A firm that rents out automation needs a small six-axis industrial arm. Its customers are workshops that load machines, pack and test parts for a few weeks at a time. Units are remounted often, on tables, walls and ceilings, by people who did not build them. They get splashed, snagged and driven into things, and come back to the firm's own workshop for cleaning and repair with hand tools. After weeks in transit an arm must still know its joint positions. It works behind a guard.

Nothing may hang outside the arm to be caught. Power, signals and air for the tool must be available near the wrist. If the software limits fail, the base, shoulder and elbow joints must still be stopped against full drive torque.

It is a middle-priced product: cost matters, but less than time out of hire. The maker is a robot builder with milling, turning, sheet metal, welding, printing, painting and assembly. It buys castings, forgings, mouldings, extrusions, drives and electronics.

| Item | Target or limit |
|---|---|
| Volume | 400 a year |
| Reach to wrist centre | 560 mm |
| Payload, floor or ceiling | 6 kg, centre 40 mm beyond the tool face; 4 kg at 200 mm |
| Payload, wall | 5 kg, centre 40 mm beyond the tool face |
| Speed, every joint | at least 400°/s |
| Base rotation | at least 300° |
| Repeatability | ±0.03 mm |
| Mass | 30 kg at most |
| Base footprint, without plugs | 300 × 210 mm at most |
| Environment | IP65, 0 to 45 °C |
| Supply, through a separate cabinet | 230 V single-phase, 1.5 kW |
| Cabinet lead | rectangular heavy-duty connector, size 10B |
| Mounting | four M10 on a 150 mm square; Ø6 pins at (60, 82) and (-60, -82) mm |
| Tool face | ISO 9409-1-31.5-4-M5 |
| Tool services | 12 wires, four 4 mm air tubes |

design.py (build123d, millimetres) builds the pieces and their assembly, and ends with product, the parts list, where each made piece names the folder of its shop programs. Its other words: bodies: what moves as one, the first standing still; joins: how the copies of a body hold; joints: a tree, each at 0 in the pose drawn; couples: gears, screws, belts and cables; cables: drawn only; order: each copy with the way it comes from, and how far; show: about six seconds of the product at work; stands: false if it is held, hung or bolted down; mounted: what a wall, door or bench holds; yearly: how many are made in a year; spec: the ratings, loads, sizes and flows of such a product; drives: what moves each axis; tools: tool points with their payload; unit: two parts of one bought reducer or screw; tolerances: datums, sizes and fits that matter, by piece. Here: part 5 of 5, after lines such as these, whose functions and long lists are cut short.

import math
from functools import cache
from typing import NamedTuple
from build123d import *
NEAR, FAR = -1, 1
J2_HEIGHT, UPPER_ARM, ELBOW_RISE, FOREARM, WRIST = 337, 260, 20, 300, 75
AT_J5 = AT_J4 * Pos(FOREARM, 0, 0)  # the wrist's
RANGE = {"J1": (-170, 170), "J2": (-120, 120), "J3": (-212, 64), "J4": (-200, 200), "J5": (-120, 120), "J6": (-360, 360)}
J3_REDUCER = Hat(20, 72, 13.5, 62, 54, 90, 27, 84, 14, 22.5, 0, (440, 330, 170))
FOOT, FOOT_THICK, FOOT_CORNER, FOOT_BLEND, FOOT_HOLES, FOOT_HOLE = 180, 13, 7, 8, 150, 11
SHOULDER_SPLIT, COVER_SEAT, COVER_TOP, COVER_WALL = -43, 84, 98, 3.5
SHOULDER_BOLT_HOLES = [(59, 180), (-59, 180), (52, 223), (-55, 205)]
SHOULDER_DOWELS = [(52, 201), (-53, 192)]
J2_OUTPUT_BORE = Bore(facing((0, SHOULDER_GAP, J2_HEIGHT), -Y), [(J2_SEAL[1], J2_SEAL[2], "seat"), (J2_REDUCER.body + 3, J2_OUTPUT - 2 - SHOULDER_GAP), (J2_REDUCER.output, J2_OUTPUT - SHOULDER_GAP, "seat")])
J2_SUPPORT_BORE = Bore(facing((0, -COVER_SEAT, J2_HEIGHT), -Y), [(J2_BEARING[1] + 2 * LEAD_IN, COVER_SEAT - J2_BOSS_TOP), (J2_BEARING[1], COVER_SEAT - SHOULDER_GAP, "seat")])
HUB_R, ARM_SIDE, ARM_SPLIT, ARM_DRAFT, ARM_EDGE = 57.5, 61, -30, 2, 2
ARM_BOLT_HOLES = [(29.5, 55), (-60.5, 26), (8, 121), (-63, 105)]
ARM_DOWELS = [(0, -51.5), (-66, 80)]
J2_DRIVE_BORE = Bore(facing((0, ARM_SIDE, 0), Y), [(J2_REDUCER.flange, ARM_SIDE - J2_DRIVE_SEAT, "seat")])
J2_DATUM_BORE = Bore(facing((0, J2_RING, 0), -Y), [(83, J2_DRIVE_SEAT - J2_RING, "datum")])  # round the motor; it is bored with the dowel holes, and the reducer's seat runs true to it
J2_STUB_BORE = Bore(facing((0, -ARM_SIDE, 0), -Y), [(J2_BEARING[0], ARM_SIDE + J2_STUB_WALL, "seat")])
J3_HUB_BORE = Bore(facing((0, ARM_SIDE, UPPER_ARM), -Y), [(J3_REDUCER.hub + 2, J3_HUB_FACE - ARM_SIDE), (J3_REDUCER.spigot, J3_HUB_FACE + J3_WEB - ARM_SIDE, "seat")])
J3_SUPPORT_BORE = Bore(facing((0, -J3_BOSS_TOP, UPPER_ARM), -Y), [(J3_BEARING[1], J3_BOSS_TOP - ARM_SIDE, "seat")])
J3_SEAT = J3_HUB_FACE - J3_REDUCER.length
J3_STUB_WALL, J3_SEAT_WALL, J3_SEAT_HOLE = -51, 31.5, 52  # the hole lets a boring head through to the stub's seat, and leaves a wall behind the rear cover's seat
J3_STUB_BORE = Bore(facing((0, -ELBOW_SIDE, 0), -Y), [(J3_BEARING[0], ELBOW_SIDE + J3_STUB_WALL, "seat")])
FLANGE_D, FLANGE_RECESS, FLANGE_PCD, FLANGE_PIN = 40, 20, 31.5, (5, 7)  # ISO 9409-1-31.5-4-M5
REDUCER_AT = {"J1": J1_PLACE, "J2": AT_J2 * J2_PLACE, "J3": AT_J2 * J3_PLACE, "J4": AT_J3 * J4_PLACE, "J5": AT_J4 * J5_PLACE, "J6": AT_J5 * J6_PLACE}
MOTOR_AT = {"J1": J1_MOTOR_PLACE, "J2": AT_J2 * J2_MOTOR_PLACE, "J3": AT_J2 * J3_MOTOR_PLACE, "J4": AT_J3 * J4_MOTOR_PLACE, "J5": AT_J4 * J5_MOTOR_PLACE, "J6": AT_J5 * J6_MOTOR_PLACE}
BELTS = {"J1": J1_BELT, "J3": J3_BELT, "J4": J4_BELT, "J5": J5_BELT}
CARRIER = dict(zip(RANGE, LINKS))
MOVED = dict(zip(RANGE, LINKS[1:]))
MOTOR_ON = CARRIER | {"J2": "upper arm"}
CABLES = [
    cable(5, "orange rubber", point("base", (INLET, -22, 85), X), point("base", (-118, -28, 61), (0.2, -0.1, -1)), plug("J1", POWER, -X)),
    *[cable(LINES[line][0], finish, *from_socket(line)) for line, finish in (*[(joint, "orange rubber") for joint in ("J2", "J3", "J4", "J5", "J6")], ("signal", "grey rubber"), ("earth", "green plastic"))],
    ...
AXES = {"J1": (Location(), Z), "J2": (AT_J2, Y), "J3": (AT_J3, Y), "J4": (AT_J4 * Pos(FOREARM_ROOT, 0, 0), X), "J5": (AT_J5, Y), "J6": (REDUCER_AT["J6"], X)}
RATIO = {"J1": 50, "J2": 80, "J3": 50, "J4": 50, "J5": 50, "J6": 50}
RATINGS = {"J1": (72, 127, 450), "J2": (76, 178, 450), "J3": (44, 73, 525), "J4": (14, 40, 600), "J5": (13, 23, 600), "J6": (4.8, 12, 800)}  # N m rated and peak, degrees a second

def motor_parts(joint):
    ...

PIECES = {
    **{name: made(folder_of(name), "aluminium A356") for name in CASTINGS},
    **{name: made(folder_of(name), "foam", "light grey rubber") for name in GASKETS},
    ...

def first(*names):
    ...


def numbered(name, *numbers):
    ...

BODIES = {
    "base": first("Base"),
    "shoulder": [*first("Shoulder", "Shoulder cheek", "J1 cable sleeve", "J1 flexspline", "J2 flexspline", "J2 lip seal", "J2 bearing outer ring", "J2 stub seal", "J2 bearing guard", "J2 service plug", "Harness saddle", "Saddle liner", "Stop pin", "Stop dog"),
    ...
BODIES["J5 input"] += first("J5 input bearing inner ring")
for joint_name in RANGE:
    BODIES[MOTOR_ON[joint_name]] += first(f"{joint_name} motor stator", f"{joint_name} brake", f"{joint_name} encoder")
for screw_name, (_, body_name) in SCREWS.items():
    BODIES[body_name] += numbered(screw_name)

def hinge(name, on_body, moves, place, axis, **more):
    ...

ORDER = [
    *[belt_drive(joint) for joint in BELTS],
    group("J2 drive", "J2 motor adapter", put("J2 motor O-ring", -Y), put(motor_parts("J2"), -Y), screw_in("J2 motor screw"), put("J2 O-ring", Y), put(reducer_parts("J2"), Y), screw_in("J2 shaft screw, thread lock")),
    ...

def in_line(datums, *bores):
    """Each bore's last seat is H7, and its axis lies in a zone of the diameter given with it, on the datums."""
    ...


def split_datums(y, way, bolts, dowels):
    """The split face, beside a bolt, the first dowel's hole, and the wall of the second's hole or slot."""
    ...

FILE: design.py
# The reducer's seat and the support bearing of J2, and of J3, are bored in the set-ups that ream the dowel holes, or run true to a datum bore cut there.
# Together they lie within 0.036 of one line at J2 and 0.028 at J3 (root of the sum of squares); pilot, seat and bearing have about 0.045 of play a side.
TOLERANCES = {
    "Shoulder": in_line(split_datums(SHOULDER_SPLIT, FAR, SHOULDER_BOLT_HOLES, SHOULDER_DOWELS), (J2_OUTPUT_BORE, 0.03)),
    "Shoulder cheek": in_line(split_datums(SHOULDER_SPLIT, NEAR, SHOULDER_BOLT_HOLES, SHOULDER_DOWELS), (J2_SUPPORT_BORE, 0.025)),
    "Upper arm": in_line(split_datums(ARM_SPLIT, FAR, ARM_BOLT_HOLES, ARM_DOWELS), (J2_DATUM_BORE, 0.035), (J2_DRIVE_BORE, 0.05), (J3_HUB_BORE, 0.04)),
    "Upper arm cheek": in_line(split_datums(ARM_SPLIT, NEAR, ARM_BOLT_HOLES, ARM_DOWELS), (J2_STUB_BORE, 0.035), (J3_SUPPORT_BORE, 0.035)),
    "Elbow housing": in_line([[0, J3_SEAT, J3_SEAT_HOLE / 2 + 5], [0, J3_SEAT + 5, J3_REDUCER.flange / 2]], (J3_STUB_BORE, 0.02))}

product = {
    "name": "A64-560 six-axis industrial robot arm",
    "yearly": 400,
    "pieces": PIECES,
    "bodies": BODIES,
    # Every screw and set screw has sealing thread lock, and each reducer's seat and the stop dog liquid gasket; these aren't listed
    "joins": [
        # Liquid gasket seals the split faces. It carries no load, as bolts and dowels hold the cheeks
        *[[*first(link, f"{link} cheek"), "glue"] for link in ("Shoulder", "Upper arm")],
        *[[*first(f"{j} bearing inner ring", f"{j} bearing stub"), "press"] for j in ("J2", "J3")],
        [*first("J5 bearing outer ring", "Wrist housing"), "press"], [*first("J5 input bearing inner ring", "J5 wave generator"), "press"],
        [*first("J2 bearing stub", "Upper arm cheek"), "press"], [*first("J3 bearing stub", "Elbow housing"), "press"],
        *[[*first(seal, link), "press"] for seal, link in (("J1 lip seal", "Base"), ("J2 lip seal", "Shoulder"), ("J2 stub seal", "Shoulder cheek"), ("J3 stub seal", "Upper arm cheek"), ("J5 stub seal", "Wrist housing"))],
        [*first("J2 bearing guard", "Shoulder cheek"), "press"],
        *[[f"Harness tie-{k}", f"{held}-{k}", "tie"] for k in (1, 2) for held in ("Tie post", "Harness wrap")],
        *[[f"Stop pin-{k}", link, "press"] for k, link in enumerate(first("Shoulder", "Upper arm cheek"), 1)],
        # The standoffs clinch themselves into the sheet; their serrated heads aren't drawn
        *[[copy, "Bottom plate-1", "press"] for copy in numbered("Standoff", 1, 2, 3, 4)],
        # The cell holder's pegs are pressed into the board, and its pins soldered; the pins aren't drawn
        [*first("Battery cell", "Battery board"), "press"],
        # The dowels are m6 in H7, a light press with retaining compound, drawn at their nominal size; none has room to come out
        *[[f"Dowel-{k}", "Shoulder-1" if k < 3 else "Upper arm-1", "press"] for k in (1, 2, 3, 4)],
        *[[f"Output dowel-{k}", seat, "press"] for k, seat in enumerate(first("Wrist housing", "Tool flange"), 1)],
        *[[f"Buffer-{k}", link, "glue"] for k, link in enumerate(first("Base", "Upper arm cheek", "Upper arm cheek", "Elbow housing", "Elbow housing"), 1)]],
    # Each range is that of the joint alone; the controller keeps the forearm off the base. J4 to J6 have no stop but the controller's.
    "joints": [
        *[hinge(j, CARRIER[j], MOVED[j], *AXES[j], range=list(RANGE[j])) for j in RANGE],
        *[hinge(f"{j} input", MOTOR_ON[j], f"{j} input", REDUCER_AT[j], AXES[j][1]) for j in RANGE],
        *[hinge(f"{j} rotor", MOTOR_ON[j], f"{j} rotor", MOTOR_AT[j], AXES[j][1]) for j in BELTS]],
    "couples": [
        *[{"follows": f"{j} input", "drive": j, "ratio": RATIO[j] * (1 if j == "J2" else -1), "between": first(f"{j} wave generator", f"{j} flexspline"), "unit": True} for j in RANGE],
        *[{"follows": f"{j} rotor", "drive": f"{j} input", "between": first(f"{j} motor pulley", f"{j} reducer pulley"), "belt": f"{j} belt-1"} for j in BELTS]],
    "drives": [{"joint": j, "by": motor_parts(j)[:2], "rated": rated, "peak": peak, "speed": speed, "brake": True} for j, (rated, peak, speed) in RATINGS.items()],
    "tools": [{"on": "Tool flange-1", "at": list((AT_J5 * Pos(WRIST, 0, 0)).position), "payload_kg": 6}],
    "cables": CABLES,
    "tolerances": TOLERANCES,
    "order": ORDER,
    "show": [
        {"move": {"J1": -60, "J2": 42, "J3": 8, "J5": 40, "J6": -90}, "seconds": 1.2},
        {"move": {"J2": 55, "J3": 12, "J5": 23}, "seconds": 0.5},
        {"move": {"J2": -15, "J3": -30, "J5": 60}, "seconds": 0.9},
        {"move": {"J1": 40, "J3": -55, "J4": 150, "J5": -65, "J6": 180}, "seconds": 1.2},
        {"move": {"J1": 115, "J2": 50, "J3": 5, "J4": 0, "J5": 35, "J6": 270}, "seconds": 1.3},
        {"move": {j: 0 for j in RANGE}, "seconds": 1.3}],
    "stands": False,  # it is bolted down, and works behind a guard
    "mounted": ["Base-1"],
    "spec": {"grams": 25500,
             "volts": 230, "watts": 1500, "ip": 65, "celsius": [0, 45], "ambient": 45,
             "mates": [["Tool flange-1", f"PCD {FLANGE_PCD}"], ["Base-1", f"holes {FOOT_HOLES}"]]}}
